Subject: Air-powered hold-down clamp for welding fixtures

We build welding and assembly fixtures for a large vehicle manufacturer. We need a pneumatic hold-down toggle clamp, 6,000 a year. Our customer reopens prices every year, so this must be a middle-priced clamp whose cost stays steady, with ordinary replacement seals.

The arm presses on the work through our own M8 or 5/16 inch spindle. We set the spindle anywhere from 28 to 71 mm ahead of the front mounting bolts. The clamp must hold 1,670 N at the near setting and 1,220 N at the far one, and keep holding if the air fails. Our spindles suit an arm that lies level with its underside 35 mm above the fixture, within 1 mm. It must swing open about 95 degrees so that parts lift straight out, within a second and without slamming.

It bolts to a flat plate with four M6 or 1/4 inch bolts, 31.8 mm apart across and 19.1 mm along. Shut and without air fittings, it must fit within 270 mm long, 65 mm wide and 90 mm high, with nothing below the plate's surface at any point of the stroke. Some fixtures are carried by robots, so we want 750 g at most.

Air is filtered, at 5 bar, through G1/8 ports; the cylinder must withstand 10 bar. We can fit a regulator. Our position switches are magnetic, either 4 mm round or for a 6.5 mm T-slot, and both should fit. The clamps work indoors at 0 to 60 °C, among dust and some weld spatter.

We understand that you are a metal stamping and machining shop, that you cannot cut taper pipe threads, and that assembly is by hand at a bench. Please keep adjustment by the fitters to a minimum.

## Design

**What the spindle asks of the linkage**

I put the bracket's front edge 15.85 mm ahead of the front bolts, so the two spindle settings lie 12 and 55 mm beyond that edge. The arm turns 39.1 mm behind the edge. The far load then gives 1,220 N × 94.1 mm = 115 N m, and the near load 1,670 N × 51.1 mm = 85 N m. The far setting sizes the linkage.

A cylinder acting directly on a 50 mm lever would need 115 N m / 0.05 m = 2,300 N. At 5 bar that is a bore of about 77 mm, wider than the 65 mm allowed, and the arm would let go when the air failed. A toggle locked past centre solves both.

**Three pivots just past a line**

Two outer levers turn low on the base, at 19.8 mm height. A pin at their top joins them to a link, which runs back down to the arm. The link meets the arm 24.8 mm from the arm's pivot, so it carries 115 N m / 24.8 mm = 4.64 kN in compression, and the levers carry the same in tension.

Shut, the levers lean 0.7 degrees forward, while the line from their lower pivot to the link's lower pivot leans 2.0 degrees back. The levers are therefore 2.7 degrees past centre, and a load on the arm drives them further shut. The stop is the link's own bridge, which lands on the arm's top edge, so no separate stop is needed. Play in the pivots uses up part of the angle: I estimate that 1.0 to 1.2 degrees remain at the rated loads, to be tested.

**A cylinder that rocks at its front**

The rod's pin travels on an arc, so the cylinder must rock. A pivot at its tail would carry the bracket some 100 mm further back and add metal to a clamp with a tight mass limit. I pivot it in the front block instead, between two ears that lean back from the bracket.

The cylinder pushes to clamp and pulls to open, so the weaker stroke has to unlock the loaded toggle. I estimate that this takes 215 to 285 N at pivot friction of 0.1 to 0.15. A 25 mm bore with a 12 mm rod pulls (491 − 113) mm² × 0.5 MPa = 189 N, which is too little. A 32 mm bore pulls (804 − 113) × 0.5 = 346 N and pushes 402 N. The stroke of 44.2 mm opens the arm about 95 degrees.

Partway through the stroke the cylinder tilts nearly 20 degrees. A square tail would then dig 4.6 mm into the fixture. A bevel 17 mm long and 7.5 mm high leaves 1.1 mm of air.

**An arm from two strips**

A solid arm with a milled slot would cost machining time on every piece. Two mirrored stampings of 3.04 mm strip, joggled apart to leave an 8.4 mm slot and spot welded behind it, need only their pivot bores reamed. Flanged washers bridge the slot under the spindle's nuts.

The arm is 15.9 mm deep. Its worst section is at the link's 8 mm bore, where the moment is 1,220 N × 69.4 mm = 84.7 N m. I put that bore at mid-depth, where it costs least: two strips there have I = 6.08 × (15.9³ − 8³) / 12 = 1,777 mm⁴, so the stress is 84,700 × 7.95 / 1,777 = 380 MPa. That would yield S355 strip, so the arm is case-hardened 16MnCr5.

The levers are of the same steel. Their middles step outward 3.1 mm to pass the rivet heads. With 2.32 kN in each, the offset adds 2,320 × 3.1 / 22 mm³ = 326 MPa to 53 MPa of plain tension. The link has straight cheeks at about 68 MPa, so soft DC01 that folds to a 1.6 mm radius will do, carbonitrided for wear.

**Joints that rivets cannot tighten**

Rivets are cheap and need no adjustment, but a rivet that squeezes a moving joint makes it stiff. So each pivot rivet clamps its plates on the ends of a hardened bush or sleeve, and the joint turns on that. The arm bears on the link's bush at 4,640 / (7.88 × 5.8) = about 100 MPa, in grease. The levers' sleeve turns in a bush pressed into both base plates, which also spaces the plates.

The pin at the rod must come out for service, so it is a solid shoulder bolt with a 6.88 mm shank. Each side carries 2,320 N across 3.2 mm between link and lever: 7,420 N mm / 32 mm³ = 232 MPa. The nut seats on the shoulder and leaves the joint free.

**Plates, bracket and bolts**

The base plates' feet lie on the bracket's floor, and the fixture's bolts pass through both. The clamping load thus goes straight from the plates into the bolts. The bracket's ears carry only the cylinder's thrust, so the plates are S355 and the bracket is 3 mm aluminium sheet, 5754-H22. A DC01 bracket would weigh 148 g instead of 51 g, and put the clamp some 80 g over its limit. Foot rivets are countersunk at both ends, so bolt heads and washers lie flat over them.

The aluminium needs folds of at least 4.5 mm radius. I made them 4.6 mm, and the bracket 57.4 mm wide to keep them clear of the feet. At 10 bar each ear takes 402 N, at most 42 mm from its root: 402 × 42 / 412 mm³ = 41 MPa. That thrust passes 61 mm from the middle of the floor, so the ears also lift the floor's edges in front and press them down behind, with about 6 × 402 × 61 / 50.8² = 57 N/mm. This acts 6.2 mm out from the feet: 57 × 6.2 / 1.5 = 236 MPa at 10 bar, and 118 MPa at 5 bar. The sheet yields at 130 MPa. At 5 bar that leaves under a tenth, and the load returns at every stroke, so the folds' fatigue life is to be worked out. At 10 bar the folds yield and may take a set, which is to be tested. Before release they need pressed ribs. Thicker sheet would have to be over 3 × √(236 / 130) = 4.04 mm, some 18 g more, and thicker still because its wider folds lengthen the 6.2 mm.

All the sheet pieces except the bracket and the flanged washers are 3.04 mm thick. At 6,000 a year, progressive dies suit them, and reaming in a jig places the pivots without adjustment by the fitter.

**A blind barrel with switch grooves**

The barrel is sawn from an aluminium extrusion that already has both kinds of switch groove on each side. At a groove, 1.9 mm of wall remains over the bore: 1 MPa × 16 / 1.9 = 8.4 MPa at 10 bar. The bore is blind. The rear port and the bevel take up the tail, and a separate cap would need room, a seal and screws.

Two flats along the barrel's lower flanks take off 26 g and leave 3.3 mm of wall over the bore. The front block's corners are cut back at 45 degrees, which takes off another 14 g. With full flanks and corners the clamp would weigh about 773 g, 23 g too much.

Three M5 screws hold the barrel to the front block, two above and one below, because the front port occupies the top centre. They enter 15 mm of thread, since the wall outside them is only 0.9 mm.

Holes of 0.9 mm behind both ports choke the air. I expect about 100 mm/s, or 44.2 / 100 = 0.44 s a stroke. A polyurethane bumper softens the open end.

**Bought parts and air lines**

The O-rings, rod seal with wiper, sintered rod bush, wear ring, magnet, bumpers, nuts and cap screws are bought. The ports rock with the cylinder, so both need flexible tubes. There is no wiring in the clamp; switches slide into the barrel.

**Assembly and service**

The fitter welds and hardens the arm, then rivets on the link before the levers cover that rivet. The arm goes between the base plates and the levers onto their sleeve. The linkage is riveted to the bracket, and the finished cylinder hangs on two shoulder screws. The rod pin and its nut then join the two, and the washers go on the arm last.

For service, the rod pin and the two shoulder screws free the cylinder, and the three block screws open it to its seals. A raised pad on each base plate catches the loose levers. The linkage is riveted to the bracket, so the two are replaced together. The front mounting bolts are driven with the clamp open.

**Check against the brief**

- Holding 1,670 and 1,220 N: not yet shown. Arm and levers reach 380 MPa, and the core of 16MnCr5 yields at about 590 MPa. But each front bolt holds its base plate's foot down with about 1,220 × 97.9 / (2 × 27.1) = 2,200 N; the bending this causes at the foot's fold, and the arm's fatigue, are to be worked out before release. Proof load to be tested.
- Holding without air: locked by geometry; the remaining angle under load is to be tested.
- Opening: about 95 degrees, met. Unlocking under full load may take 285 N of the 320 N that I expect after seal drag, a thin margin to be tested. Time: about 0.44 s expected, to be tested with the slam.
- Spindle: met. M8 and 5/16 inch pass the slot at both settings: it is 8.4 mm wide and runs from 8 to 62 mm beyond the bracket's edge.
- Arm height: 34.8 mm by the nominal sizes. Under load, play in five fits can lift the far spindle by 0.06 × (5 × 94.1 / 24.7 − 1) = 1.1 mm, which leaves 0.1 mm below the 36 mm limit; the pivots' tolerances must be set to suit.
- Size: 242 × 61.8 × 76.6 mm of 270 × 65 × 90 mm, met. The tail stays 1.1 mm above the plate's surface by the nominal sizes; play in the pivots may take about half of that, so this is to be checked on the first clamps.
- Mass: met by estimate, at about 733 g against 750 g. Sheet and strip 0.15 mm over their thickness would add 14 g and leave only 3 g, so a finished clamp is to be weighed. A bracket thick enough to do without ribs would break the limit unless weight comes off elsewhere.
- Bolts: met with socket heads. Only 14.3 mm across is free round each bolt, which takes an M6 washer but not an ordinary 1/4 inch one. Whether that suits the buyer is still to be asked.
- G1/8 ports and both switches: met, with parallel threads 9 mm deep, 4.3 mm round slots and 6.5 mm T-slots.
- 10 bar: low wall stress; leak test to be done. The bracket's folds pass their yield point at this pressure with the clamp shut, so they must be strengthened as above, and whether they take a set is to be tested too. The wall inside the block screws is 1.0 mm, and 0.5 mm at the barrel's mouth.
- 0 to 60 °C, dust and spatter: to be tested. The pivots have no seals and rely on grease.
- Replacement seals: the O-rings are ordinary bought ones. The rod seal must be a type with a snap-in bead, whose supply is to be confirmed.
- Adjustment by the fitters: the washers' flanges are closed by hand until they grip the arm, and nothing else is adjusted; whether the jigs hold the angle past centre is to be tested.
- Cost: not costed, so neither a middle price nor a steady one is shown; both need costing and suppliers' terms before release.

One condition falls on the user. At 5 bar I estimate that the clamp presses with 2,573 N at the near setting and 1,327 N at the far one, above its ratings. The clamping line needs regulating to 3.2 and 4.6 bar. The opening line should keep 5 bar: at 3.2 bar the pull is only 691 × 0.32 = 221 N, which may not unlock a loaded clamp.

design.py (build123d, millimetres) builds the pieces and their assembly, and ends with product, the parts list, where each made piece names the folder of its shop programs. Its other words: bodies: what moves as one, the first standing still; joins: how the copies of a body hold; joints: a tree, each at 0 in the pose drawn; loose: taken away before the rest moves; flexible: thin and springy; stops: copies that meet at the end of a range; loops: pins that close a linkage; order: each copy with the way it comes from, and how far; show: about six seconds of the product at work; stands: false if it is held, hung or bolted down; mounted: what a wall, door or bench holds; carries: the load of its use; yearly: how many are made in a year; spec: the ratings, loads, sizes and flows of such a product; drives: what moves each axis; tools: tool points with their payload.

FILE: design.py
"""Pneumatic hold-down toggle clamp with a U-bar and a 32 mm cylinder, drawn shut."""
from math import acos, asin, atan2, cos, degrees, dist, radians, sin

from build123d import *


# Sheet and the stack across the linkage
SHEET = 3.04  # 11 gauge; every pivot keeps end play with strip 0.15 over
FOLD_R = 2.5  # the least bend radius of the base plates' strip
GAP = 6.4  # between the base plates, and inside the link
PLATE_OUT = GAP / 2 + SHEET
LEVER_IN = 6.4
LEVER_OUT = LEVER_IN + SHEET

# Pivots (x, z), from the bracket's front edge and the mounting face
LEVER_PIVOT = (13.6, 19.8)
BAR_PIVOT = (39.1, 44.6)
LINK_PIVOT = (14.4, 42.75)  # on the bar's neutral axis; the lever stops past centre even when the load takes up all play
ROD_PIVOT = (13.0, 69.4)
TRUNNION = (74.0, 50.8)
STROKE = 44.2  # opens the bar 95 degrees

# Bracket
BRACKET_L, BRACKET_W = 50.8, 57.4  # the width keeps the folds clear of the feet
FLOOR, BRACKET_R = 3.0, 4.6  # this aluminium sheet needs a bend radius of 1.5 times its thickness
LIP_H, HEEL_H, LIP_R, HEEL_R = 10.8, 12.0, 2.0, 3.0
EAR_R, EAR_HOLE = 10.7, 11.5
DRAIN_X, DRAIN_L, DRAIN_W, DRAIN_R = 31.0, 29.0, 16.0, 3.0  # window between the feet: saves weight, and lets chips out
MOUNT_HOLE, MOUNT_ALONG, MOUNT_ACROSS = 7.1, 19.1, 31.8  # for M6 or 1/4 inch bolts, the front pair driven with the clamp open

# Base plates
FOOT_L, FOOT_OUT, FOOT_R = 35.0, 21.0, 5.5
PLATE_L, WAIST_Z, HIP_Z = 43.6, 8.8, 19.5
GUIDE_Z, GUIDE_W, GUIDE_R = 40.3, 3.2, 1.6  # the finger that steadies the shut bar
DIP_FROM, DIP_TO, DIP_Z, DIP_R = 9.5, 20.0, 35.5, 3.0  # room for the link
CROWN_R, CROWN_Z = 9.5, 42.2
PILOT_HOLE, PILOT_Z = 4.6, 32.9
PAD_AT, PAD_ANGLE = (32.1, 17.9), 31.0  # embossed pad: stops the lever when the cylinder is taken off
PAD_L, PAD_W, PAD_R, PAD_H = 12.5, 4.2, 1.8, 1.8

# U-bar
BAR_UNDER, BAR_H = 34.8, 15.9
SLOT = 8.4  # passes an M8 or 5/16 inch spindle
BAR_R, BAR_JOG, NOSE_ANGLE = 5.7, 33.0, 73.0
NECK_L, SLOT_L = 36.4, 49.0  # straight lengths: pivot to joggle, joggle to nose
TAIL_R = 7.2

# Flanged washers
WASHER_X = -33.2
WASHER_T, WASHER_R = 1.52, 0.8
WASHER_D, WASHER_L, WASHER_HOLE = 21.0, 15.0, 8.4
WASHER_LEG = 1.6
WASHER_FOLD, WASHER_PINCH, WASHER_LIFT = 100.0, 0.04, 0.18  # the flanges' tips pinch the bar's legs

# Levers
LEVER_W, LEVER_R, LEVER_JOG, LEVER_STEP = 14.3, 4.6, 29.0, 3.1
LEVER_LOW, LEVER_TOP = 10.2, 3.8  # flat lengths from each hole to its joggle
SLEEVE_HOLE = 7.0

# Link
LINK_W, LINK_R = 12.3, 1.6  # the least bend radius of this strip
BRIDGE_FRONT, BRIDGE_TOP = 12.0, 21.6
SCALLOP, SCALLOP_R = 1.0, 80.0  # the back edge passes over the base plates' crowns

# Rivets, bushes and the rod pin
PIN_HOLE, PIN_PLAY = 5.6, 0.1
SHORT_HEAD, LONG_HEAD, HEAD_R = (9.5, 2.0), (9.0, 1.3), 1.1  # across, high; M6 socket heads pass the long rivet's ends
HOLLOW_D, HOLLOW_UNDER = 4.0, 0.5  # the semi-tubular tail is hollow to just under the plate's face
ROLL_D, ROLL_H, ROLL_R = 8.2, 1.1, 0.9  # the tail as rolled over
FOOT_RIVET_D, FOOT_RIVET_HEAD, FOOT_RIVET_SUNK = 5.0, 7.6, 0.1  # both heads lie under the surface
BUSH_HOLE, BUSH_PLAY = 8.0, 0.12
BASE_BUSH_D, TENON_D, TENON_L = 12.0, 10.5, 2.8
PRESS_GRIP = 0.04  # in a reamed hole
BREAK = 0.3  # lead-in chamfers
HEX_FLATS, HEX_H, HEX_EDGE = 8.0, 3.5, 0.5  # the rod pin's head
ROD_PIN_L, STUB_L = 19.2, 6.0  # its shank, and its M5 end
UNDERCUT_D, UNDERCUT_W = 3.8, 0.8  # lets the nut seat on the shoulder

# Front block: x runs back from its face along the rod
BLOCK_L, BLOCK_W, BLOCK_H, BLOCK_TOP = 20.3, 45.5, 50.0, 24.3
TOP_CORNER, LOW_CORNER = (10.0, 10.0), (18.0, 18.0)  # chamfers: across, high; they save weight
CHEEK_W, CHEEK_L, CHEEK_R = 37.2, 12.2, 6.35
TRUNNION_X = 6.4
SOCKET_D, SOCKET_L = 8.5, 2.0  # H7 seat of each trunnion screw's shoulder
RUNOUT_D, RUNOUT_L = 5.2, 1.0  # clears the end of its thread
SCREW_CIRCLE, SCREW_ANGLES = 39.0, (-39.5, 39.5, 180.0)
SCREW_L, SCREW_HOLE, CBORE_D, CBORE_L = 30, 5.5, 9.5, 5.3
M5, M5_PITCH, M5_DRILL = 5.0, 0.8, 4.2
MOUTH_D, MOUTH_L = 18.0, 9.3  # recess round the rod, into which the trunnion threads run out
SEAL_D, SEAL_FROM, SEAL_TO = 17.0, 10.2, 15.2  # seat of a 12 x 17 rod seal with wiper
BEAD_D, BEAD_W = 18.0, 1.1  # groove for the seal's retaining bead
THROAT_D = 12.5
GUIDE_D, GUIDE_L = 16.0, 10.0  # H7 seat of a sintered bush 12 x 16 x 10
SPIGOT_L, SPIGOT_PLAY = 6.0, 0.06
GLAND_D, GLAND_AT, GLAND_W = 29.55, 2.4, 2.0  # for an O-ring 29.5 x 1.5, beyond the barrel's lead-in
AIR_Z, AIR_D, AIR_L = 12.2, 2.5, 10.0  # drilling from the front port to the bore

PORT_D, PORT_PITCH, PORT_DRILL = 9.73, 0.907, 8.8
PORT_TAPPED = 9.0  # takes a fitting's stud of up to 7.5
FRONT_PORT_X, FRONT_PORT_DRILLED = 10.2, 13.2  # depth
REAR_PORT_X, REAR_PORT_DRILLED = 78.2, 10.5  # from the barrel's mouth
SPOT_D, SPOT_Z = 15.0, 21.5  # the face for a fitting's sealing ring
RESTRICTOR = 0.9  # chokes the exhaust at about 100 mm/s of the piston
PLUG_L, PLUG_RIM_D, PLUG_RIM_H = 7.0, 10.5, 0.9
FRONT_PLUG_PROUD, REAR_PLUG_PROUD = 1.8, 1.4

# Barrel: x runs back from its mouth. Port and bevel leave no room for a cap, so the tail is solid
BARREL_D, BARREL_L = 45.8, 86.2
BORE = 32.0  # honed
FLANK, FLANK_ANGLE = 19.3, 53.0  # flats along the lower flanks save weight: distance from the axis, and slope
RAMP_D, RAMP_L = 33.0, 1.9  # 15 degree lead-in, wider than both O-rings
POCKET_D, POCKET_TO = 19.0, 83.0  # joins the rear port to the bore, and clears the rod's end
BEVEL_L, BEVEL_H = 17.0, 7.5  # keeps the tail off the fixture as the cylinder rocks
GROOVE_ANGLE, GROOVE_MOUTH, GROOVE_DEPTH, GROOVE_R = 13.0, 3.6, 5.0, 0.4
TEE_W, TEE_H = 6.5, 3.2  # for a 6.5 mm T-slot switch
ROUND_SLOT = 4.3  # for a 4 mm round switch
BARREL_DRILLED, BARREL_TAPPED = 19.0, 16.5  # three diameters of thread spare the thin wall; the screws take 4 N m

# Rod: x runs back from its eye
ROD_D, ROD_PLAY = 12.0, 0.03  # f7
EYE_W, EYE_R, FLAT_L = 6.0, 6.0, 9.5
STEM_D = 8.5  # carries the piston
M8, M8_PITCH, THREAD_L, THREAD_CHAMFER = 8.0, 1.25, 11.5, 1.0
RELIEF_D, RELIEF_W = 6.2, 2.5
STEM_GLAND_D, STEM_GLAND_AT, STEM_GLAND_W = 7.0, 1.8, 1.5  # for an O-ring 7 x 1

# Piston; each groove is (start, width, root diameter)
PISTON_D, PISTON_L = 31.5, 17.5
SEAL_GROOVE, MAGNET_GROOVE, WEAR_GROOVE = (3.0, 3.15, 27.55), (7.4, 3.15, 25.0), (11.8, 4.15, 29.0)
MAGNET_D, MAGNET_W, WEAR_W, WEAR_PLAY = 31.0, 3.0, 4.0, 0.08
RING_SPLIT = 5.0  # degrees; magnet and wear ring are cut through, and open over the lands
BUMPER_D, BUMPER_T, RECESS = 25.0, 3.0, 2.0
BARB_D, BARB_W = 26.0, 1.1  # undercut for each bumper's barb
WELL_D, NUT_WELL = 20.0, 8.0
OVERRUN = 1.5  # the link stops before the bumper meets the block

# Trunnion sleeves, and the shoulder screws that turn in them
COLLAR_D, COLLAR_CHAMFER = 13.0, 0.7
SLEEVE_BORE, SLEEVE_PROUD = 8.6, 0.1
JOURNAL_PROUD, JOURNAL_R, KEY, KEY_DEPTH = 2.2, 0.8, 4.0, 3.0
SOCKET_PLAY, STUD_L = 0.02, 7.5
EAR_PLAY = 0.3  # a side

# Sizes that follow
MOUNT_HOLES = [(BRACKET_L / 2 + i * MOUNT_ALONG / 2, k * MOUNT_ACROSS / 2) for k in (-1, 1) for i in (-1, 1)]
FOOT_RIVETS = [(BRACKET_L / 2, k * MOUNT_ACROSS / 2, 0) for k in (-1, 1)]
CROWN = ((BRACKET_L + PLATE_L) / 2 - CROWN_R, CROWN_Z)
PILOT_AT = (CROWN[0], PILOT_Z)
BAR_TOP = BAR_UNDER + BAR_H
BAR_LINK = (LINK_PIVOT[0] - BAR_PIVOT[0], LINK_PIVOT[1] - BAR_PIVOT[1])
LEVER_L = dist(LEVER_PIVOT, ROD_PIVOT)
LEVER_LEAN = degrees(asin((ROD_PIVOT[0] - LEVER_PIVOT[0]) / LEVER_L))
LINK_L = dist(LINK_PIVOT, ROD_PIVOT)
LINK_LEAN = degrees(asin((ROD_PIVOT[0] - LINK_PIVOT[0]) / LINK_L))
BRIDGE_FOOT = (BAR_TOP - LINK_PIVOT[1] - BRIDGE_FRONT * sin(radians(LINK_LEAN))) / cos(radians(LINK_LEAN))
TILT = degrees(atan2(ROD_PIVOT[1] - TRUNNION[1], TRUNNION[0] - ROD_PIVOT[0]))
SHORT_GRIP, LONG_GRIP = 2 * PLATE_OUT, 2 * LEVER_OUT
BASE_BUSH_L = GAP + 2 * TENON_L
ROD_PIN_D, ROD_PIN_END = SLEEVE_HOLE - BUSH_PLAY, ROD_PIN_L + STUB_L
SPIGOT_END = BLOCK_L + SPIGOT_L
BUMPER_PROUD = BUMPER_T - RECESS
EYE_X = TRUNNION_X - dist(ROD_PIVOT, TRUNNION)
PISTON_X = SPIGOT_END + OVERRUN + BUMPER_PROUD
BORE_L = PISTON_X + PISTON_L + BUMPER_PROUD + STROKE - BLOCK_L
SHOULDER = PISTON_X + RECESS - EYE_X
NUT_SEAT = SHOULDER + PISTON_L - RECESS - NUT_WELL
ROD_L = NUT_SEAT + THREAD_L
COLLAR_L = (BRACKET_W - CHEEK_W) / 2 - FLOOR - EAR_PLAY
SLEEVE_L = COLLAR_L + FLOOR + SLEEVE_PROUD
SOCKET_Y = CHEEK_W / 2 - SOCKET_L
JOURNAL_D, JOURNAL_L = SOCKET_D - SOCKET_PLAY, BRACKET_W / 2 + JOURNAL_PROUD - SOCKET_Y
SCREWS = [(SCREW_CIRCLE / 2 * sin(radians(a)), SCREW_CIRCLE / 2 * cos(radians(a))) for a in SCREW_ANGLES]


def joggle(step, angle, r):
    """The flat between the two bends of an offset, and the length that the offset takes."""
    a, both = radians(angle), 2 * r + SHEET
    flat = (step - both * (1 - cos(a))) / sin(a)
    return flat, both * sin(a) + flat * cos(a)


# Bent sections: flat, bend angle, flat, ...
FOLD_OUT = FOLD_R + SHEET
EAR_ROOT = BRACKET_R + FLOOR
EAR_LEG = TRUNNION[1] + EAR_R - EAR_ROOT
BRACKET_RUN = [EAR_LEG, 90, BRACKET_W - 2 * EAR_ROOT, 90, EAR_LEG]
PLATE_RUN = [CROWN_Z + CROWN_R - FLOOR - FOLD_OUT, -90, FOOT_OUT - GAP / 2 - FOLD_OUT]
BAR_SLANT, BAR_JOG_L = joggle(SLOT / 2, BAR_JOG, BAR_R)
BAR_RUN = [TAIL_R + NECK_L, BAR_JOG, BAR_SLANT, -BAR_JOG, SLOT_L, -NOSE_ANGLE, 0.1]
LEVER_SLANT, LEVER_JOG_L = joggle(LEVER_STEP, LEVER_JOG, LEVER_R)
LEVER_RUN = [LEVER_W / 2 + LEVER_LOW, LEVER_JOG, LEVER_SLANT, -LEVER_JOG, LEVER_L - LEVER_LOW - LEVER_TOP - 2 * LEVER_JOG_L,
             -LEVER_JOG, LEVER_SLANT, LEVER_JOG, LEVER_TOP + LEVER_W / 2]
LINK_LEG = LINK_W / 2 + BRIDGE_FRONT - LINK_R - SHEET
LINK_RUN = [LINK_LEG, 90, GAP - 2 * LINK_R, 90, LINK_LEG]
WASHER_FLAT = SLOT + 2 * (SHEET - WASHER_PINCH - WASHER_R * sin(radians(WASHER_FOLD)) - WASHER_LEG * cos(radians(WASHER_FOLD)))
WASHER_RUN = [WASHER_FLAT / 2, -WASHER_FOLD, WASHER_LEG]  # from the middle out


def bent(plane, start, heading, run, t, r):
    """The section of a bent strip whose middle line leaves start along heading."""
    with BuildSketch(plane) as section:
        with BuildLine():
            ends = []
            for side in (1, -1):
                way = Vector(1, 0).rotate(Axis.Z, heading)
                first = Vector(start) + way.rotate(Axis.Z, 90) * side * t / 2
                edge = Line(first, first + way * run[0])
                for angle, flat in zip(run[1::2], run[2::2]):
                    arc = JernArc(edge @ 1, edge % 1, r if angle * side > 0 else r + t, angle)
                    edge = Line(arc @ 1, arc @ 1 + (arc % 1) * flat)
                ends.append((first, edge @ 1))
            for pair in zip(*ends):
                Line(*pair)
        make_face()
    return section.sketch


def outline(corners, plane=Plane.XY):
    """A face through corners (u, v) or (u, v, radius)."""
    points = [c[:2] for c in corners]
    if sum(a[0] * b[1] - a[1] * b[0] for a, b in zip(points, points[1:] + points[:1])) < 0:
        points.reverse()
    with BuildSketch(plane) as face:
        Polygon(*points, align=None)
        for u, v, r in (c for c in corners if len(c) == 3):
            fillet(face.vertices().sort_by_distance((u, v, 0))[0], r)
    return face.sketch


def tangent(point, centre, r, side):
    """Where a line from point touches a circle."""
    a = atan2(point[1] - centre[1], point[0] - centre[0]) + side * acos(r / dist(point, centre))
    return centre[0] + r * cos(a), centre[1] + r * sin(a)


def wall(d, length, edge):
    """The corners up one side of a ring; edge chamfers its ends toward the axis, or away from it if negative."""
    return [(d / 2 - edge, 0), (d / 2, abs(edge)), (d / 2, length - abs(edge)), (d / 2 - edge, length)] if edge else [(d / 2, 0), (d / 2, length)]


def tube(bore, d, length, edge=0.0, lead=0.0):
    """The half section of a ring that stands on z = 0: edge chamfers it outside, lead inside."""
    return outline([*wall(d, length, edge), *reversed(wall(bore, length, -lead))], Plane.XZ)


def disc(d, at, way):
    """A round face, to be extruded along way."""
    with BuildSketch(Plane(at, z_dir=way)) as face:
        Circle(d / 2)
    return face.sketch


def ear_outline():
    lip, heel = (0, LIP_H), (BRACKET_L, HEEL_H)
    with BuildSketch(Plane.XZ) as side:
        add(outline([(0, 0), (BRACKET_L, 0), (*heel, HEEL_R), tangent(heel, TRUNNION, EAR_R, 1), tangent(lip, TRUNNION, EAR_R, -1), (*lip, LIP_R)]))
        with Locations(TRUNNION):
            Circle(EAR_R)
    return side.sketch


def drain_outline():
    with BuildSketch() as window:
        with Locations((DRAIN_X, 0)):
            RectangleRounded(DRAIN_L, DRAIN_W, DRAIN_R)
    return window.sketch


def make_bracket():
    with BuildPart() as bracket:
        extrude(bent(Plane.YZ, ((FLOOR - BRACKET_W) / 2, TRUNNION[1] + EAR_R), -90, BRACKET_RUN, FLOOR, BRACKET_R), TRUNNION[0] + EAR_R, dir=(1, 0, 0))
        extrude(ear_outline(), BRACKET_W, both=True, mode=Mode.INTERSECT)
        with Locations(Plane.XZ * Pos(TRUNNION)):
            Hole(EAR_HOLE / 2)
        extrude(drain_outline(), FLOOR, mode=Mode.SUBTRACT)
        with Locations(*MOUNT_HOLES):
            Hole(MOUNT_HOLE / 2)
        with Locations(*[Plane(place, z_dir=(0, 0, -1)) for place in FOOT_RIVETS]):
            CounterSinkHole(FOOT_RIVET_D / 2, FOOT_RIVET_HEAD / 2, counter_sink_angle=90)
    return bracket.part


def plate_outline():
    toe, heel = (BRACKET_L - FOOT_L) / 2, (BRACKET_L + FOOT_L) / 2
    front, back = (BRACKET_L - PLATE_L) / 2, (BRACKET_L + PLATE_L) / 2
    with BuildSketch(Plane.XZ) as side:
        add(outline([(toe, FLOOR), (heel, FLOOR), (heel, WAIST_Z, DIP_R), (back, HIP_Z, DIP_R), (back, CROWN_Z),
                     tangent((DIP_TO, DIP_Z), CROWN, CROWN_R, -1), (DIP_TO, DIP_Z, DIP_R), (DIP_FROM, DIP_Z, DIP_R),
                     (front + GUIDE_W, GUIDE_Z, GUIDE_R), (front, GUIDE_Z, GUIDE_R), (front, HIP_Z, DIP_R), (toe, WAIST_Z, DIP_R)]))
        with Locations(CROWN):
            Circle(CROWN_R)
    return side.sketch


def foot_outline():
    toe, heel = (BRACKET_L - FOOT_L) / 2, (BRACKET_L + FOOT_L) / 2
    return outline([(toe, 0), (toe, -FOOT_OUT, FOOT_R), (heel, -FOOT_OUT, FOOT_R), (heel, 0)])


def make_near_base_plate():
    with BuildPart() as plate:
        extrude(bent(Plane.YZ, (-(GAP + SHEET) / 2, CROWN_Z + CROWN_R), -90, PLATE_RUN, SHEET, FOLD_R), BRACKET_L, dir=(1, 0, 0))
        extrude(plate_outline(), BRACKET_W, both=True, mode=Mode.INTERSECT)
        fillet(plate.edges().filter_by(Axis.Z).group_by(Axis.Y)[0], FOOT_R)
        for size, at in ((TENON_D, LEVER_PIVOT), (PIN_HOLE, BAR_PIVOT), (PILOT_HOLE, PILOT_AT)):
            with Locations(Plane.XZ * Pos(at)):
                Hole(size / 2)
        with Locations(*MOUNT_HOLES[:2]):
            Hole(MOUNT_HOLE / 2)
        with Locations(Pos(FOOT_RIVETS[0]) * Pos(Z=FLOOR + SHEET)):
            CounterSinkHole(FOOT_RIVET_D / 2, FOOT_RIVET_HEAD / 2, counter_sink_angle=90)
        for face, mode in ((PLATE_OUT, Mode.ADD), (GAP / 2, Mode.SUBTRACT)):
            with BuildSketch(Plane.XZ.offset(face)):
                with Locations(PAD_AT):
                    RectangleRounded(PAD_L + 2 * PAD_H, PAD_W + 2 * PAD_H, PAD_R + PAD_H, rotation=PAD_ANGLE)
            extrude(amount=PAD_H, taper=45, mode=mode)
    return plate.part


def make_far_base_plate():
    with BuildPart() as plate:
        mirror(make_near_base_plate(), Plane.XZ)
    return plate.part


def bar_outline():
    under, top = BAR_UNDER - BAR_PIVOT[1], BAR_TOP - BAR_PIVOT[1]
    nose = -(NECK_L + BAR_JOG_L + SLOT_L + 2 * BAR_R)
    with BuildSketch(Plane.XZ) as side:
        add(outline([(nose, under), (TAIL_R, under, TAIL_R), (TAIL_R, 0), (0, top), (nose, top)]))
        Circle(TAIL_R)
        fillet(side.vertices().sort_by_distance((-TAIL_R / 2, top, 0))[0], TAIL_R)
    return side.sketch


def make_near_bar_half():
    with BuildPart() as half:
        extrude(bent(Plane.XY, (TAIL_R, -SHEET / 2), 180, BAR_RUN, SHEET, BAR_R), BAR_H, both=True)
        extrude(bar_outline(), BAR_H, both=True, mode=Mode.INTERSECT)
        with Locations(Plane.XZ, Plane.XZ * Pos(BAR_LINK)):
            Hole(BUSH_HOLE / 2)
    return half.part


def make_far_bar_half():
    with BuildPart() as half:
        mirror(make_near_bar_half(), Plane.XZ)
    return half.part


def make_lever():
    with BuildPart() as lever:
        extrude(bent(Plane.YZ, (-LEVER_IN - SHEET / 2, -LEVER_W / 2), 90, LEVER_RUN, SHEET, LEVER_R), LEVER_W, both=True)
        with BuildSketch(Plane.XZ):
            SlotCenterPoint((0, LEVER_L / 2), (0, LEVER_L), LEVER_W)
        extrude(amount=BRACKET_W, both=True, mode=Mode.INTERSECT)
        with Locations(Plane.XZ):
            Hole(PIN_HOLE / 2)
        with Locations(Plane.XZ * Pos(0, LEVER_L)):
            Hole(SLEEVE_HOLE / 2)
    return lever.part


def link_outline():
    with BuildSketch(Plane.XZ) as side:
        SlotCenterPoint((0, LINK_L / 2), (0, LINK_L), LINK_W)
        with Locations((LINK_W / 2 - SCALLOP + SCALLOP_R, LINK_L / 2)):
            Circle(SCALLOP_R, mode=Mode.SUBTRACT)
        with Locations((0, BRIDGE_FOOT)):
            Rectangle(BRIDGE_FRONT, BRIDGE_TOP - BRIDGE_FOOT, align=(Align.MAX, Align.MIN))
        fillet([side.vertices().sort_by_distance((-LINK_W / 2, z, 0))[0] for z in (BRIDGE_FOOT, BRIDGE_TOP)], 1.0)
    return side.sketch


def make_link():
    """A channel astride the bar. The foot of its bridge is the stop past centre."""
    with BuildPart() as link:
        extrude(bent(Plane.XY, (LINK_W / 2, (GAP + SHEET) / 2), 180, LINK_RUN, SHEET, LINK_R), 2 * LINK_L, both=True)
        extrude(link_outline(), LINK_W, both=True, mode=Mode.INTERSECT)
        with Locations(Plane.XZ):
            Hole(PIN_HOLE / 2)
        with Locations(Plane.XZ * Pos(0, LINK_L)):
            Hole(SLEEVE_HOLE / 2)
    return link.part


def washer_outline():
    with BuildSketch() as plan:
        Circle(WASHER_D / 2)
        Rectangle(WASHER_D, WASHER_FLAT, mode=Mode.INTERSECT)
        Rectangle(WASHER_L, 2 * WASHER_D)
    return plan.sketch


def make_flanged_washer():
    with BuildPart() as washer:
        extrude(bent(Plane.YZ, (0, WASHER_T / 2), 0, WASHER_RUN, WASHER_T, WASHER_R), WASHER_D, both=True)
        mirror(about=Plane.XZ)
        extrude(washer_outline(), WASHER_D, both=True, mode=Mode.INTERSECT)
        Hole(WASHER_HOLE / 2)
    return washer.part


def rivet_section(grip, head):
    """Semi-tubular: the thin tail rolls over at under half the force that would swell the shank."""
    r, hollow, roll, floor = (PIN_HOLE - PIN_PLAY) / 2, HOLLOW_D / 2, ROLL_D / 2, grip - HOLLOW_UNDER
    rim, high = head[0] / 2, head[1]
    return outline([(0, -high), (rim, -high, HEAD_R), (rim, 0), (r, 0), (r, grip), (roll, grip), (roll, grip + ROLL_H, ROLL_R),
                    (hollow, grip + ROLL_H, ROLL_R), (hollow, floor), (0, floor)], Plane.XZ)


def make_short_rivet():
    with BuildPart() as rivet:
        revolve(rivet_section(SHORT_GRIP, SHORT_HEAD))
    return rivet.part


def make_long_rivet():
    with BuildPart() as rivet:
        revolve(rivet_section(LONG_GRIP, LONG_HEAD))
    return rivet.part


def make_foot_rivet():
    # Joins a foot to the bracket; countersunk at both ends, so that bolt heads and washers lie flat over it
    r, head = FOOT_RIVET_D / 2, FOOT_RIVET_HEAD / 2 - FOOT_RIVET_SUNK
    low, high = FOOT_RIVET_SUNK, FLOOR + SHEET - FOOT_RIVET_SUNK
    with BuildPart() as rivet:
        revolve(outline([(0, low), (head, low), (r, low + head - r), (r, high - head + r), (head, high), (0, high)], Plane.XZ))
    return rivet.part


def make_pivot_bush():
    # Hardened. A rivet clamps the base plates on one and the link's cheeks on another, and the bar turns on both
    with BuildPart() as bush:
        revolve(tube(PIN_HOLE, BUSH_HOLE - BUSH_PLAY, GAP, BREAK, BREAK))
    return bush.part


def make_base_bush():
    # Hardened. Its tenons are pressed into the base plates, which it spaces and lines up
    with BuildPart() as bush:
        revolve(tube(BUSH_HOLE, TENON_D + PRESS_GRIP, BASE_BUSH_L, BREAK, BREAK))
        revolve(Pos(Z=TENON_L) * tube(TENON_D, BASE_BUSH_D, GAP))
    return bush.part


def make_lever_sleeve():
    # Hardened. The long rivet clamps the levers on its ends, and it turns in the base bush
    with BuildPart() as sleeve:
        revolve(tube(PIN_HOLE, BUSH_HOLE - BUSH_PLAY, 2 * LEVER_IN, BREAK, BREAK))
    return sleeve.part


def rod_pin_section(shank, stub):
    r, tip, flat, corner = shank / 2, stub / 2, HEX_FLATS / 2 - 0.1, HEX_FLATS / 2 / cos(radians(30)) + 0.1
    return outline([(0, -HEX_H), (flat, -HEX_H), (corner, HEX_EDGE - HEX_H), (corner, 0), (r, 0), (r, ROD_PIN_L - BREAK), (r - BREAK, ROD_PIN_L),
                    (tip, ROD_PIN_L), (tip, ROD_PIN_END - BREAK), (tip - BREAK, ROD_PIN_END), (0, ROD_PIN_END)], Plane.XZ)


def make_rod_pin():
    """A solid shoulder bolt through levers, link and rod. Its shank is hardened; the nut seats on the shoulder at 2 N m and leaves the joint free."""
    with BuildPart() as pin:
        revolve(rod_pin_section(ROD_PIN_D, M5))
        with BuildSketch():
            Circle(HEX_FLATS)
            RegularPolygon(HEX_FLATS / 2, 6, major_radius=False, mode=Mode.SUBTRACT)
        extrude(amount=-HEX_H, mode=Mode.SUBTRACT)
        revolve(Pos(Z=ROD_PIN_L) * tube(UNDERCUT_D, ROD_PIN_D, UNDERCUT_W), mode=Mode.SUBTRACT)
    return pin.part


def make_trunnion_sleeve():
    """Pressed into the ear from inside; its collar keeps the block in the middle."""
    r, collar = (EAR_HOLE + PRESS_GRIP) / 2, COLLAR_D / 2
    with BuildPart() as sleeve:
        revolve(outline([(collar - COLLAR_CHAMFER, 0), (collar, COLLAR_CHAMFER), (collar, COLLAR_L), (r, COLLAR_L), (r, SLEEVE_L - BREAK),
                         (r - BREAK, SLEEVE_L), *reversed(wall(SLEEVE_BORE, SLEEVE_L, -BREAK))], Plane.XZ))
    return sleeve.part


def trunnion_screw_section(journal, stud):
    r, tip = journal / 2, stud / 2
    return outline([(0, -STUD_L), (tip - BREAK, -STUD_L), (tip, BREAK - STUD_L), (tip, 0), (r - BREAK, 0), (r, BREAK),
                    (r, JOURNAL_L, JOURNAL_R), (0, JOURNAL_L)], Plane.XZ)


def make_trunnion_screw():
    """A shoulder screw, tightened to 4 N m: the shoulder sits in the block and carries the thrust, the thread only holds it there."""
    with BuildPart() as screw:
        revolve(trunnion_screw_section(JOURNAL_D, M5))
        with BuildSketch(Plane.XY.offset(JOURNAL_L)):
            RegularPolygon(KEY / 2, 6, major_radius=False)
        extrude(amount=-KEY_DEPTH, mode=Mode.SUBTRACT)
    return screw.part


def block_corners():
    half, bottom = BLOCK_W / 2, BLOCK_TOP - BLOCK_H
    side = [(half - LOW_CORNER[0], bottom), (half, bottom + LOW_CORNER[1]), (half, BLOCK_TOP - TOP_CORNER[1]), (half - TOP_CORNER[0], BLOCK_TOP)]
    return side + [(-y, z) for y, z in reversed(side)]


def make_front_block():
    spigot, gland, seat = (BORE - SPIGOT_PLAY) / 2, BLOCK_L + GLAND_AT, SPIGOT_END - GUIDE_L
    with BuildPart() as block:
        extrude(outline(block_corners(), Plane.YZ), BLOCK_L)
        # Spigot with its O-ring groove
        revolve(outline([(BLOCK_L, 0), (BLOCK_L, spigot), (gland, spigot), (gland, GLAND_D / 2), (gland + GLAND_W, GLAND_D / 2),
                         (gland + GLAND_W, spigot), (SPIGOT_END - BREAK, spigot), (SPIGOT_END, spigot - BREAK), (SPIGOT_END, 0)]), Axis.X)
        # The recess, and the seats of the rod seal and the bush
        revolve(outline([(0, 0), (0, MOUTH_D / 2 + BREAK), (BREAK, MOUTH_D / 2), (MOUTH_L - BREAK, MOUTH_D / 2), (MOUTH_L + BREAK, SEAL_D / 2),
                         (SEAL_FROM, SEAL_D / 2), (SEAL_FROM, BEAD_D / 2), (SEAL_FROM + BEAD_W, BEAD_D / 2),
                         (SEAL_FROM + BEAD_W, SEAL_D / 2), (SEAL_TO, SEAL_D / 2), (SEAL_TO, THROAT_D / 2),
                         (seat, THROAT_D / 2), (seat, GUIDE_D / 2), (SPIGOT_END - BREAK, GUIDE_D / 2), (SPIGOT_END, GUIDE_D / 2 + BREAK),
                         (SPIGOT_END, 0)]), Axis.X, mode=Mode.SUBTRACT)
        # Cheeks, relieved for the ears, and bored and tapped for the trunnion screws
        for side in (-1, 1):
            y, end = side * CHEEK_W / 2, CHEEK_L + CHEEK_R
            extrude(outline([(0, y), (end, y, CHEEK_R), (end, side * BLOCK_W), (0, side * BLOCK_W)]), BLOCK_H, both=True, mode=Mode.SUBTRACT)
            for d, depth in ((SOCKET_D, SOCKET_L), (RUNOUT_D, SOCKET_L + RUNOUT_L), (M5, CHEEK_W / 2)):
                extrude(disc(d, (TRUNNION_X, y, 0), (0, -side, 0)), depth, mode=Mode.SUBTRACT)
            extrude(disc(SOCKET_D + 2 * BREAK, (TRUNNION_X, y, 0), (0, -side, 0)), BREAK, taper=45, mode=Mode.SUBTRACT)
        with Locations(*[Plane((0, y, z), z_dir=(-1, 0, 0)) for y, z in SCREWS]):
            CounterBoreHole(SCREW_HOLE / 2, CBORE_D / 2, CBORE_L)
        # Front port, and its restricted drilling to the bore
        for d, depth in ((PORT_DRILL, FRONT_PORT_DRILLED), (PORT_D, PORT_TAPPED)):
            extrude(disc(d, (FRONT_PORT_X, 0, BLOCK_TOP), (0, 0, -1)), depth, mode=Mode.SUBTRACT)
        for d, depth in ((AIR_D, AIR_L), (RESTRICTOR, SPIGOT_END - FRONT_PORT_X)):
            extrude(disc(d, (SPIGOT_END, 0, AIR_Z), (-1, 0, 0)), depth, mode=Mode.SUBTRACT)
    return block.part


def barrel_section():
    """Round, with a T-slot above and a round slot below on each side for the switches."""
    floor = BARREL_D / 2 - GROOVE_DEPTH
    with BuildSketch(Plane.YZ) as section:
        Circle(BARREL_D / 2)
        with Locations(*[Rot(Z=a) * Pos(FLANK, 0) for a in (-FLANK_ANGLE, 180 + FLANK_ANGLE)]):
            Rectangle(BARREL_D, BARREL_D, align=(Align.MIN, Align.CENTER), mode=Mode.SUBTRACT)
        with Locations(*[Rot(Z=a) * Pos(floor + TEE_H / 2, 0) for a in (GROOVE_ANGLE, 180 - GROOVE_ANGLE)]):
            RectangleRounded(TEE_H, TEE_W, GROOVE_R, mode=Mode.SUBTRACT)
            Rectangle(GROOVE_DEPTH, GROOVE_MOUTH, align=(Align.MIN, Align.CENTER), mode=Mode.SUBTRACT)
        with Locations(*[Rot(Z=a) * Pos(floor + ROUND_SLOT / 2, 0) for a in (-GROOVE_ANGLE, 180 + GROOVE_ANGLE)]):
            Circle(ROUND_SLOT / 2, mode=Mode.SUBTRACT)
            Rectangle(GROOVE_DEPTH, GROOVE_MOUTH, align=(Align.MIN, Align.CENTER), mode=Mode.SUBTRACT)
    return section.sketch


def make_barrel():
    r = BARREL_D / 2
    with BuildPart() as barrel:
        extrude(barrel_section(), BARREL_L)
        # Blind bore with a lead-in for the seals
        revolve(outline([(0, 0), (0, RAMP_D / 2), (RAMP_L, BORE / 2), (BORE_L, BORE / 2), (BORE_L, POCKET_D / 2),
                         (POCKET_TO, POCKET_D / 2), (POCKET_TO, 0)]), Axis.X, mode=Mode.SUBTRACT)
        extrude(outline([(BARREL_L - BEVEL_L, -r), (BARREL_L, -r), (BARREL_L, BEVEL_H - r)], Plane.XZ), r, both=True, mode=Mode.SUBTRACT)
        for y, z in SCREWS:
            for d, depth in ((M5_DRILL, BARREL_DRILLED), (M5, BARREL_TAPPED)):
                extrude(disc(d, (0, y, z), (1, 0, 0)), depth, mode=Mode.SUBTRACT)
        # Rear port: spot face, thread and restrictor
        extrude(disc(SPOT_D, (REAR_PORT_X, 0, SPOT_Z), (0, 0, 1)), r, mode=Mode.SUBTRACT)
        for d, depth in ((PORT_DRILL, REAR_PORT_DRILLED), (PORT_D, PORT_TAPPED), (RESTRICTOR, SPOT_Z)):
            extrude(disc(d, (REAR_PORT_X, 0, SPOT_Z), (0, 0, -1)), depth, mode=Mode.SUBTRACT)
    return barrel.part


def make_rod():
    r, stem, gland, relief = (ROD_D - ROD_PLAY) / 2, (STEM_D - ROD_PLAY) / 2, SHOULDER + STEM_GLAND_AT, NUT_SEAT - RELIEF_W
    with BuildPart() as rod:
        revolve(outline([(-EYE_R, 0), (-EYE_R, r), (SHOULDER - BREAK, r), (SHOULDER, r - BREAK), (SHOULDER, stem), (gland, stem),
                         (gland, STEM_GLAND_D / 2), (gland + STEM_GLAND_W, STEM_GLAND_D / 2), (gland + STEM_GLAND_W, stem), (relief, stem),
                         (relief, RELIEF_D / 2), (NUT_SEAT, RELIEF_D / 2), (NUT_SEAT, M8 / 2), (ROD_L - THREAD_CHAMFER, M8 / 2),
                         (ROD_L, M8 / 2 - THREAD_CHAMFER), (ROD_L, 0)]), Axis.X)
        # The eye: two flats, a round end and the pin's hole
        with Locations((FLAT_L, (EYE_W + ROD_D) / 2, 0), (FLAT_L, -(EYE_W + ROD_D) / 2, 0)):
            Box(2 * ROD_D, ROD_D, ROD_D, align=(Align.MAX, Align.CENTER, Align.CENTER), mode=Mode.SUBTRACT)
        with BuildSketch(Plane.XZ):
            Rectangle(ROD_D, 2 * ROD_D, align=(Align.MAX, Align.CENTER))
            Circle(EYE_R, mode=Mode.SUBTRACT)
        extrude(amount=ROD_D, both=True, mode=Mode.SUBTRACT)
        with Locations(Plane.XZ):
            Hole(SLEEVE_HOLE / 2)
    return rod.part


def make_piston():
    with BuildPart() as piston:
        revolve(tube(STEM_D, PISTON_D, PISTON_L, BREAK))
        for start, width, root in (SEAL_GROOVE, MAGNET_GROOVE, WEAR_GROOVE):
            revolve(Pos(Z=start) * tube(root, BORE, width), mode=Mode.SUBTRACT)
        for z, way in ((0, 1), (PISTON_L, -1)):
            extrude(disc(BUMPER_D, (0, 0, z), (0, 0, way)), RECESS, mode=Mode.SUBTRACT)
            extrude(disc(BARB_D, (0, 0, z + way * RECESS), (0, 0, -way)), BARB_W, mode=Mode.SUBTRACT)
        extrude(disc(WELL_D, (0, 0, PISTON_L), (0, 0, -1)), NUT_WELL, mode=Mode.SUBTRACT)
        # Lead-in for the stem's O-ring
        chamfer(piston.edges().filter_by(GeomType.CIRCLE).group_by(SortBy.RADIUS)[0].sort_by(Axis.Z)[0], BREAK)
    return piston.part


# Bought parts
def make_cap_screw(length):
    """ISO 4762 M5."""
    with BuildPart() as screw:
        revolve(outline([(0, -length), (1.9, -length), (M5 / 2, 0.6 - length), (M5 / 2, 0), (4.25, 0), (4.25, 4.5), (3.85, 5), (0, 5)], Plane.XZ))
        with BuildSketch(Plane.XY.offset(5)):
            RegularPolygon(2, 6, major_radius=False)
        extrude(amount=-2.75, mode=Mode.SUBTRACT)
    return screw.part


def make_hexagon(flats, height, bore):
    """A nut."""
    edge = flats / 16
    with BuildPart() as part:
        with BuildSketch():
            RegularPolygon(flats / 2, 6, major_radius=False)
        extrude(amount=height)
        revolve(outline([(bore / 2, 0), (0.49 * flats, 0), (0.58 * flats, edge), (0.58 * flats, height - edge), (0.49 * flats, height),
                         (bore / 2, height)], Plane.XZ), mode=Mode.INTERSECT)
    return part.part


def make_piston_nut():
    """ISO 7040 M8, with its nylon insert."""
    with BuildPart() as nut:
        add(make_hexagon(13, 6.8, M8))
        revolve(outline([(M8 / 2, 6.8), (6.1, 6.8), (5.2, 9.2), (M8 / 2, 9.2)], Plane.XZ))
    return nut.part


def make_bumper():
    """Stands on the floor of its recess; the barb snaps into the undercut."""
    bore, rim, barb = WELL_D / 2, BUMPER_D / 2, BARB_D / 2
    with BuildPart() as bumper:
        revolve(outline([(bore, 0), (rim, 0), (barb, BARB_W - BREAK), (barb, BARB_W), (rim, BARB_W), (rim, BUMPER_T), (bore, BUMPER_T)], Plane.XZ))
    return bumper.part


def make_o_ring(bore, cord):
    with BuildPart() as ring:
        Torus((bore + cord) / 2, cord / 2)
    return ring.part


def make_ring(bore, d, length, edge=0.0):
    with BuildPart() as ring:
        revolve(tube(bore, d, length, edge))
    return ring.part


def make_split_ring(bore, d, length):
    with BuildPart() as ring:
        revolve(tube(bore, d, length), revolution_arc=360 - RING_SPLIT)
    return ring.part


def make_rod_seal():
    """Wiper lip in front, pressure lips behind, and a bead that snaps into the block."""
    rod, seat, bead, length = ROD_D / 2, SEAL_D / 2, BEAD_D / 2, SEAL_TO - SEAL_FROM
    with BuildPart() as seal:
        revolve(outline([(rod - 0.2, -1), (rod + 0.4, -1), (rod + 1, 0), (bead, 0), (bead, BEAD_W), (seat, BEAD_W), (seat, length - 3),
                         (seat + 0.3, length - 0.5), (seat, length), (seat - 0.8, length), ((rod + seat) / 2, length - 2.5), (rod + 0.8, length),
                         (rod, length), (rod - 0.3, length - 0.5), (rod + 0.2, length - 3), (rod + 0.2, 1)], Plane.XZ))
    return seal.part


def make_port_plug():
    with BuildPart() as plug:
        revolve(Pos(Z=-PLUG_L) * tube(0, PORT_D, PLUG_L, BREAK))
        extrude(disc(PLUG_RIM_D, (0, 0, 0), (0, 0, -1)), PLUG_RIM_H)
        with BuildSketch():
            RegularPolygon(2.5, 6, major_radius=False)
        extrude(amount=-3.5, mode=Mode.SUBTRACT)
    return plug.part


def spot(pivot, y=0.0):
    return [pivot[0], y, pivot[1]]

# Places: the cylinder's frame, and turns that lay a piece's z along the rod or across the clamp
CYLINDER = Location(spot(TRUNNION), (0, TILT, 0)) * Pos(X=-TRUNNION_X)
BACK, FORTH, FAR, NEAR = Rot(Y=90), Rot(Y=-90), Rot(X=-90), Rot(X=90)
PISTON = CYLINDER * Pos(X=PISTON_X) * BACK

if __name__ == "__main__":
    lever, washer, rivet, bush, sleeve = make_lever(), make_flanged_washer(), make_short_rivet(), make_pivot_bush(), make_trunnion_sleeve()
    block_screw, trunnion_screw, plug = make_cap_screw(SCREW_L), make_trunnion_screw(), make_port_plug()
    foot_rivet, bumper = make_foot_rivet(), make_bumper()
    assembly = Compound(children=[
        Location() * make_bracket(),  # Bracket-1
        Location() * make_near_base_plate(),  # Near base plate-1
        Location() * make_far_base_plate(),  # Far base plate-1
        Location(spot(BAR_PIVOT)) * make_near_bar_half(),  # Near bar half-1
        Location(spot(BAR_PIVOT)) * make_far_bar_half(),  # Far bar half-1
        Location((WASHER_X, 0, BAR_TOP + WASHER_LIFT)) * washer,  # Flanged washer-1
        Location((WASHER_X, 0, BAR_UNDER - WASHER_LIFT), (180, 0, 0)) * washer,  # Flanged washer-2
        *[Location(spot(LEVER_PIVOT), (0, LEVER_LEAN, turn)) * lever for turn in (0, 180)],  # Lever
        Location(spot(LINK_PIVOT), (0, LINK_LEAN, 0)) * make_link(),  # Link-1
        *[Location(spot(pivot, -GAP / 2)) * FAR * bush for pivot in (BAR_PIVOT, LINK_PIVOT)],  # Pivot bush
        Location(spot(LEVER_PIVOT, -BASE_BUSH_L / 2)) * FAR * make_base_bush(),  # Base bush-1
        Location(spot(LEVER_PIVOT, -LEVER_IN)) * FAR * make_lever_sleeve(),  # Lever sleeve-1
        *[Location(spot(pivot, -SHORT_GRIP / 2)) * FAR * rivet for pivot in (BAR_PIVOT, LINK_PIVOT)],  # Short rivet
        Location(spot(LEVER_PIVOT, -LONG_GRIP / 2)) * FAR * make_long_rivet(),  # Long rivet-1
        *[Location(place) * foot_rivet for place in FOOT_RIVETS],  # Foot rivet
        Location(spot(ROD_PIVOT, -ROD_PIN_L / 2)) * FAR * make_rod_pin(),  # Rod pin-1
        Location(spot(ROD_PIVOT, ROD_PIN_L / 2)) * FAR * make_hexagon(8, 4.7, M5),  # Rod nut-1
        CYLINDER * make_front_block(),  # Front block-1
        CYLINDER * Pos(X=BLOCK_L) * make_barrel(),  # Barrel-1
        *[CYLINDER * Pos(CBORE_L, y, z) * FORTH * block_screw for y, z in SCREWS],  # Block screw
        *[Location(spot(TRUNNION)) * way * Pos(Z=CHEEK_W / 2 + EAR_PLAY) * sleeve for way in (NEAR, FAR)],  # Trunnion sleeve
        *[Location(spot(TRUNNION)) * way * Pos(Z=SOCKET_Y) * trunnion_screw for way in (NEAR, FAR)],  # Trunnion screw
        CYLINDER * Pos(X=SPIGOT_END) * FORTH * make_ring(ROD_D + 0.02, GUIDE_D + PRESS_GRIP, GUIDE_L, BREAK),  # Rod bush-1
        CYLINDER * Pos(X=SEAL_FROM) * BACK * make_rod_seal(),  # Rod seal-1
        CYLINDER * Pos(X=BLOCK_L + GLAND_AT + GLAND_W / 2) * BACK * make_o_ring(29.5, 1.5),  # Barrel O-ring-1
        CYLINDER * Pos(FRONT_PORT_X, 0, BLOCK_TOP + FRONT_PLUG_PROUD) * plug,  # Front port plug-1
        CYLINDER * Pos(BLOCK_L + REAR_PORT_X, 0, SPOT_Z + REAR_PLUG_PROUD) * plug,  # Rear port plug-1
        CYLINDER * Pos(X=EYE_X) * make_rod(),  # Rod-1
        CYLINDER * Pos(X=EYE_X + SHOULDER + STEM_GLAND_AT + STEM_GLAND_W / 2) * BACK * make_o_ring(STEM_GLAND_D, 1),  # Stem O-ring-1
        CYLINDER * Pos(X=EYE_X + NUT_SEAT) * BACK * make_piston_nut(),  # Piston nut-1
        PISTON * make_piston(),  # Piston-1
        PISTON * Pos(Z=SEAL_GROOVE[0] + SEAL_GROOVE[1] / 2) * make_o_ring(27.5, 2.5),  # Piston seal-1
        PISTON * Pos(Z=MAGNET_GROOVE[0]) * make_split_ring(MAGNET_GROOVE[2], MAGNET_D, MAGNET_W),  # Magnet ring-1
        PISTON * Pos(Z=WEAR_GROOVE[0]) * make_split_ring(WEAR_GROOVE[2], BORE - WEAR_PLAY, WEAR_W),  # Wear ring-1
        *[PISTON * Location((0, 0, z), (turn, 0, 0)) * bumper for z, turn in ((RECESS, 180), (PISTON_L - RECESS, 0))],  # Bumper
    ])


def made(folder, material, finish, **more):
    return {"folder": folder, "material": material, "finish": finish, **more}


def thread(d, pitch, start, end, male=False):
    return {"male": male, "d": d, "pitch": pitch, "from": start, "to": end}


def put(copies, way, travel):
    return {"put": copies.split(", "), "from": way, "travel": travel}


def in_cylinder(x, z):
    return list((CYLINDER * Pos(x, 0, z)).position)


DARK, ZINC = "blackened steel", "zinc steel"
ACROSS, TOWARD, UP, DOWN = [0, 1, 0], [0, -1, 0], [0, 0, 1], [0, 0, -1]
AFT = [cos(radians(TILT)), 0, -sin(radians(TILT))]
FORE = [-v for v in AFT]
ABOVE = [sin(radians(TILT)), 0, cos(radians(TILT))]
PLUG_THREAD = [thread(PORT_D, PORT_PITCH, [0, 0, -PLUG_RIM_H], [0, 0, -PLUG_L], male=True)]
INNER_SPINDLE, OUTER_SPINDLE = [-12.0, 0, BAR_UNDER], [-55.0, 0, BAR_UNDER]

product = {
    "name": "Pneumatic hold-down toggle clamp",
    "yearly": 6000,
    "pieces": {
        "Bracket": made("bracket", "aluminium 5754-H22", "aluminium"),
        # The base plates are of S355MC, the strip grade for cold forming
        "Near base plate": made("near_base_plate", "structural steel S355", DARK),
        "Far base plate": made("far_base_plate", "structural steel S355", DARK),
        "Near bar half": made("near_bar_half", "case-hardening steel 16MnCr5", DARK),
        "Far bar half": made("far_bar_half", "case-hardening steel 16MnCr5", DARK),
        "Flanged washer": made("flanged_washer", "steel DC01", ZINC),
        "Lever": made("lever", "case-hardening steel 16MnCr5", DARK),
        "Link": made("link", "steel DC01", DARK),
        "Pivot bush": made("pivot_bush", "case-hardening steel 16MnCr5", "steel"),
        "Base bush": made("base_bush", "case-hardening steel 16MnCr5", DARK),
        "Lever sleeve": made("lever_sleeve", "case-hardening steel 16MnCr5", "steel"),
        "Short rivet": made("short_rivet", "stainless steel 304", "dark grey steel", set=True),
        "Long rivet": made("long_rivet", "stainless steel 304", "dark grey steel", set=True),
        "Foot rivet": made("foot_rivet", "stainless steel 304", "dark grey steel", set=True),
        "Rod pin": made("rod_pin", "case-hardening steel 16MnCr5", ZINC,
                        threads=[thread(M5, M5_PITCH, [0, 0, ROD_PIN_L + UNDERCUT_W], [0, 0, ROD_PIN_END], male=True)]),
        "Front block": made("front_block", "aluminium 6061-T6", "anodised aluminium", threads=[
            *[thread(M5, M5_PITCH, [TRUNNION_X, s * (SOCKET_Y - RUNOUT_L), 0], [TRUNNION_X, s * MOUTH_D / 2, 0]) for s in (-1, 1)],
            thread(PORT_D, PORT_PITCH, [FRONT_PORT_X, 0, BLOCK_TOP], [FRONT_PORT_X, 0, BLOCK_TOP - PORT_TAPPED])]),
        "Barrel": made("barrel", "aluminium 6063-T6", "anodised aluminium", threads=[
            *[thread(M5, M5_PITCH, [0, y, z], [BARREL_TAPPED, y, z]) for y, z in SCREWS],
            thread(PORT_D, PORT_PITCH, [REAR_PORT_X, 0, SPOT_Z], [REAR_PORT_X, 0, SPOT_Z - PORT_TAPPED])]),
        "Trunnion sleeve": made("trunnion_sleeve", "free-cutting steel 11SMnPb30", DARK),
        "Trunnion screw": made("trunnion_screw", "bolt steel 23MnB4", "#1c86b8 zinc",
                               threads=[thread(M5, M5_PITCH, [0, 0, -M5_PITCH], [0, 0, -STUD_L], male=True)]),
        "Rod": made("rod", "stainless steel 303", "stainless steel", threads=[thread(M8, M8_PITCH, [NUT_SEAT, 0, 0], [ROD_L, 0, 0], male=True)]),
        "Piston": made("piston", "aluminium 6061-T6", "aluminium"),
        "Rod nut": {"bought": "ISO4032 M5", "finish": ZINC},
        "Block screw": {"bought": f"ISO4762 M5x{SCREW_L}", "finish": DARK},
        "Piston nut": {"bought": "ISO7040 M8"},
        "Rod bush": {"bought": "sintered bronze bush 12 x 16 x 10", "material": "sintered bronze", "finish": "bronze", "grams": 7},
        "Rod seal": {"bought": "polyurethane rod seal with wiper 12 x 17 x 5", "material": "TPU", "finish": "#4a4644 rubber", "grams": 1},
        "Barrel O-ring": {"bought": "ORING 29.5x1.5", "material": "rubber NBR"},
        "Stem O-ring": {"bought": "ORING 7x1", "material": "rubber NBR"},
        "Piston seal": {"bought": "ORING 27.5x2.5", "material": "rubber NBR"},
        # The magnet is ferrite powder in nitrile rubber
        "Magnet ring": {"bought": "split nitrile-bonded ferrite magnet ring 25 x 31 x 3", "material": "rubber NBR", "finish": "#3b2f2a rubber", "grams": 3},
        "Wear ring": {"bought": "split acetal wear ring 29 x 32 x 4", "material": "acetal (POM)", "finish": "white plastic", "grams": 1, "flexible": True},
        "Bumper": {"bought": "polyurethane snap-in bumper ring 20 x 25 x 3", "material": "TPU", "finish": "#d8cf9a rubber", "grams": 1},
        # Both plugs come out for the user's fittings
        "Front port plug": {"bought": "plastic shipping plug G1/8", "material": "HDPE", "finish": "black plastic", "grams": 0.5, "threads": PLUG_THREAD},
        "Rear port plug": {"bought": "red plastic shipping plug G1/8", "material": "HDPE", "finish": "#c0282e plastic", "grams": 0.5, "threads": PLUG_THREAD},
    },
    "bodies": {
        "frame": ["Bracket-1", "Near base plate-1", "Far base plate-1", "Pivot bush-1", "Base bush-1", "Short rivet-1", "Foot rivet-1", "Foot rivet-2",
                  "Trunnion sleeve-1", "Trunnion sleeve-2"],
        "cylinder": ["Front block-1", "Barrel-1", "Block screw-1", "Block screw-2", "Block screw-3", "Trunnion screw-1", "Trunnion screw-2",
                     "Rod bush-1", "Rod seal-1", "Barrel O-ring-1", "Front port plug-1", "Rear port plug-1"],
        "rod": ["Rod-1", "Piston-1", "Piston nut-1", "Stem O-ring-1", "Piston seal-1", "Magnet ring-1", "Wear ring-1", "Bumper-1", "Bumper-2"],
        "lever": ["Lever-1", "Lever-2", "Lever sleeve-1", "Long rivet-1", "Rod pin-1", "Rod nut-1"],
        "link": ["Link-1", "Pivot bush-2", "Short rivet-2"],
        "bar": ["Near bar half-1", "Far bar half-1"],
        "upper washer": ["Flanged washer-1"],
        "lower washer": ["Flanged washer-2"],
    },
    "joins": [
        ["Near bar half-1", "Far bar half-1", "weld"],  # spot welded between the pivots
        ["Foot rivet-1", "Near base plate-1", "stake"], ["Foot rivet-1", "Bracket-1", "stake"],
        ["Foot rivet-2", "Far base plate-1", "stake"], ["Foot rivet-2", "Bracket-1", "stake"],
        # Each pivot rivet draws its two plates onto the ends of a bush; nothing turns on a rivet
        ["Short rivet-1", "Near base plate-1", "stake"], ["Short rivet-1", "Far base plate-1", "stake"],
        ["Short rivet-2", "Link-1", "stake"],
        ["Long rivet-1", "Lever-1", "stake"], ["Long rivet-1", "Lever-2", "stake"],
        ["Base bush-1", "Near base plate-1", "press"], ["Base bush-1", "Far base plate-1", "press"],
        ["Trunnion sleeve-1", "Bracket-1", "press"], ["Trunnion sleeve-2", "Bracket-1", "press"],
        ["Rod bush-1", "Front block-1", "press"],
        ["Rod seal-1", "Front block-1", "snap"],
        ["Bumper-1", "Piston-1", "snap"], ["Bumper-2", "Piston-1", "snap"],
        # The glue is a medium thread locker, which a key or spanner undoes
        ["Rod nut-1", "Rod pin-1", "glue"],
        *[[f"Trunnion screw-{n}", "Front block-1", "glue"] for n in (1, 2)],
        *[[f"Block screw-{n}", "Barrel-1", "glue"] for n in (1, 2, 3)],
    ],
    # All pivots run in molybdenum grease, so that the rod's weaker pull unlocks the loaded toggle:
    # under the rated 1220 N that takes 215 N at a friction of 0.1 and 285 N at 0.15, of 320 N after seal drag
    "joints": [
        {"name": "trunnion", "type": "hinge", "on": "frame", "moves": "cylinder", "at": spot(TRUNNION), "axis": ACROSS},
        {"name": "piston", "type": "slide", "on": "cylinder", "moves": "rod", "at": in_cylinder(SPIGOT_END, 0), "axis": AFT, "range": [0, STROKE]},
        {"name": "lever", "type": "hinge", "on": "frame", "moves": "lever", "at": spot(LEVER_PIVOT), "axis": ACROSS},
        {"name": "bar", "type": "hinge", "on": "frame", "moves": "bar", "at": spot(BAR_PIVOT), "axis": ACROSS},
        {"name": "link", "type": "hinge", "on": "bar", "moves": "link", "at": spot(LINK_PIVOT), "axis": ACROSS},
        # The washers' soft flanges are closed at fitting until they stick on the bar. In use the washers also slide
        # along the slot with the user's spindle, whose nuts clamp them
        *[{"name": name, "type": "slide", "on": "bar", "moves": name, "at": [WASHER_X, 0, z], "axis": way, "range": [0, 8], "loose": True}
          for name, z, way in (("upper washer", BAR_TOP, UP), ("lower washer", BAR_UNDER, DOWN))],
    ],
    "loops": [{"between": ["rod", "lever"], "at": spot(ROD_PIVOT), "axis": ACROSS},
              {"between": ["link", "lever"], "at": spot(ROD_PIVOT), "axis": ACROSS}],
    "stops": [{"joint": "piston", "at": 0, "between": ["Link-1", "Near bar half-1"]},
              {"joint": "piston", "at": STROKE, "between": ["Bumper-2", "Barrel-1"]}],
    # Supply: air at 5 bar, 10 at most, from the fixture's 5/2 valve to the two ports. The clamp has no wiring.
    # The regulator keeps the clamping force within the holding force: 4.6 bar at the outer spindle place, 3.2 at the inner.
    # The ratings are the push; the pull is 346 and 691 N, and the restrictors set the speed
    "drives": [{"joint": "piston", "by": ["Barrel-1", "Piston-1"], "rated": 402, "peak": 804, "speed": 100}],
    # A clamp has no rated payload: this is the user's spindle. Its rated holding forces are under "carries" and "loads"
    "tools": [{"on": "Near bar half-1", "at": OUTER_SPINDLE, "payload_kg": 0.1}],
    "order": [
        {"group": "bar", "steps": [
            {"put": ["Near bar half-1"]}, put("Far bar half-1", ACROSS, 20), put("Pivot bush-1, Pivot bush-2", TOWARD, 20),
            put("Link-1", UP, 30), put("Short rivet-2", TOWARD, 30)]},
        # The rivets go in first and locate what follows; each is rolled over once its last plate is on
        {"group": "linkage", "steps": [
            {"put": ["Near base plate-1"]}, put("Base bush-1", ACROSS, 20), put("Short rivet-1", TOWARD, 30), put("@bar", ACROSS, 30),
            put("Far base plate-1", ACROSS, 30), put("Lever sleeve-1", TOWARD, 20), put("Lever-1", TOWARD, 30),
            put("Long rivet-1", TOWARD, 40), put("Lever-2", ACROSS, 30)]},
        # The seal is stretched over the lands, and magnet and wear ring are sprung open at their splits
        {"group": "piston", "steps": [
            {"put": ["Rod-1"]}, put("Stem O-ring-1", AFT, 30), put("Piston-1", AFT, 40), put("Piston nut-1", AFT, 20),
            put("Magnet ring-1", AFT, 30), put("Piston seal-1", FORE, 110), put("Wear ring-1", AFT, 30),
            put("Bumper-1", FORE, 110), put("Bumper-2", AFT, 20)]},
        # A fitting sleeve covers the eye's flats as they pass the rod seal
        {"group": "cylinder", "steps": [
            {"put": ["Front block-1"]}, put("Rod bush-1", AFT, 20), put("Rod seal-1", FORE, 20), put("Barrel O-ring-1", AFT, 20),
            put("@piston", AFT, 110), put("Barrel-1", AFT, 50), put("Block screw-1, Block screw-2, Block screw-3", FORE, 40),
            put("Front port plug-1, Rear port plug-1", ABOVE, 20)]},
        {"put": ["Bracket-1"]}, put("@linkage", UP, 70), put("Foot rivet-1, Foot rivet-2", DOWN, 20),
        put("Trunnion sleeve-1", ACROSS, 10), put("Trunnion sleeve-2", TOWARD, 10), put("@cylinder", AFT, 100),
        put("Trunnion screw-1", TOWARD, 25), put("Trunnion screw-2", ACROSS, 25),
        put("Rod pin-1", TOWARD, 30), put("Rod nut-1", ACROSS, 15),
        put("Flanged washer-1", UP, 10), put("Flanged washer-2", DOWN, 10),
    ],
    "show": [{"move": {"piston": STROKE}, "seconds": 1.8}, {"move": {"piston": 0}, "seconds": 1.8},
             {"move": {"piston": STROKE}, "seconds": 1.2}, {"move": {"piston": 0}, "seconds": 1.2}],
    # The fixture's four bolts hold the base plates' feet as well as the bracket's floor
    "stands": False, "mounted": ["Bracket-1"],
    "carries": [{"on": ["Near bar half-1", "Far bar half-1"], "newtons": 1220, "way": UP}],
    "spec": {
        "grams": 750,
        "mates": [["Front block-1", "G1/8"], ["Barrel-1", "G1/8"]],
        "loads": [{"on": "Near bar half-1", "newtons": 1670, "way": UP, "at": INNER_SPINDLE},
                  {"on": "Near bar half-1", "newtons": 1220, "way": UP, "at": OUTER_SPINDLE},
                  {"in": "Barrel-1", "bar": 10}],
        "work": [{"drive": "piston", "by": "fluid", "out": "bar", "travel": 95, "rated": 402}],
        "flows": [{"of": "air", "bar": 10, "bore": RESTRICTOR, "in": in_cylinder(BLOCK_L + REAR_PORT_X, SPOT_Z - PORT_TAPPED),
                   "out": in_cylinder(BLOCK_L + BORE_L - STROKE / 2, 0)},
                  {"of": "air", "bar": 10, "bore": RESTRICTOR, "in": in_cylinder(FRONT_PORT_X, BLOCK_TOP - PORT_TAPPED),
                   "out": in_cylinder(SPIGOT_END + OVERRUN, -(BORE + BUMPER_D) / 4)}],
    },
}
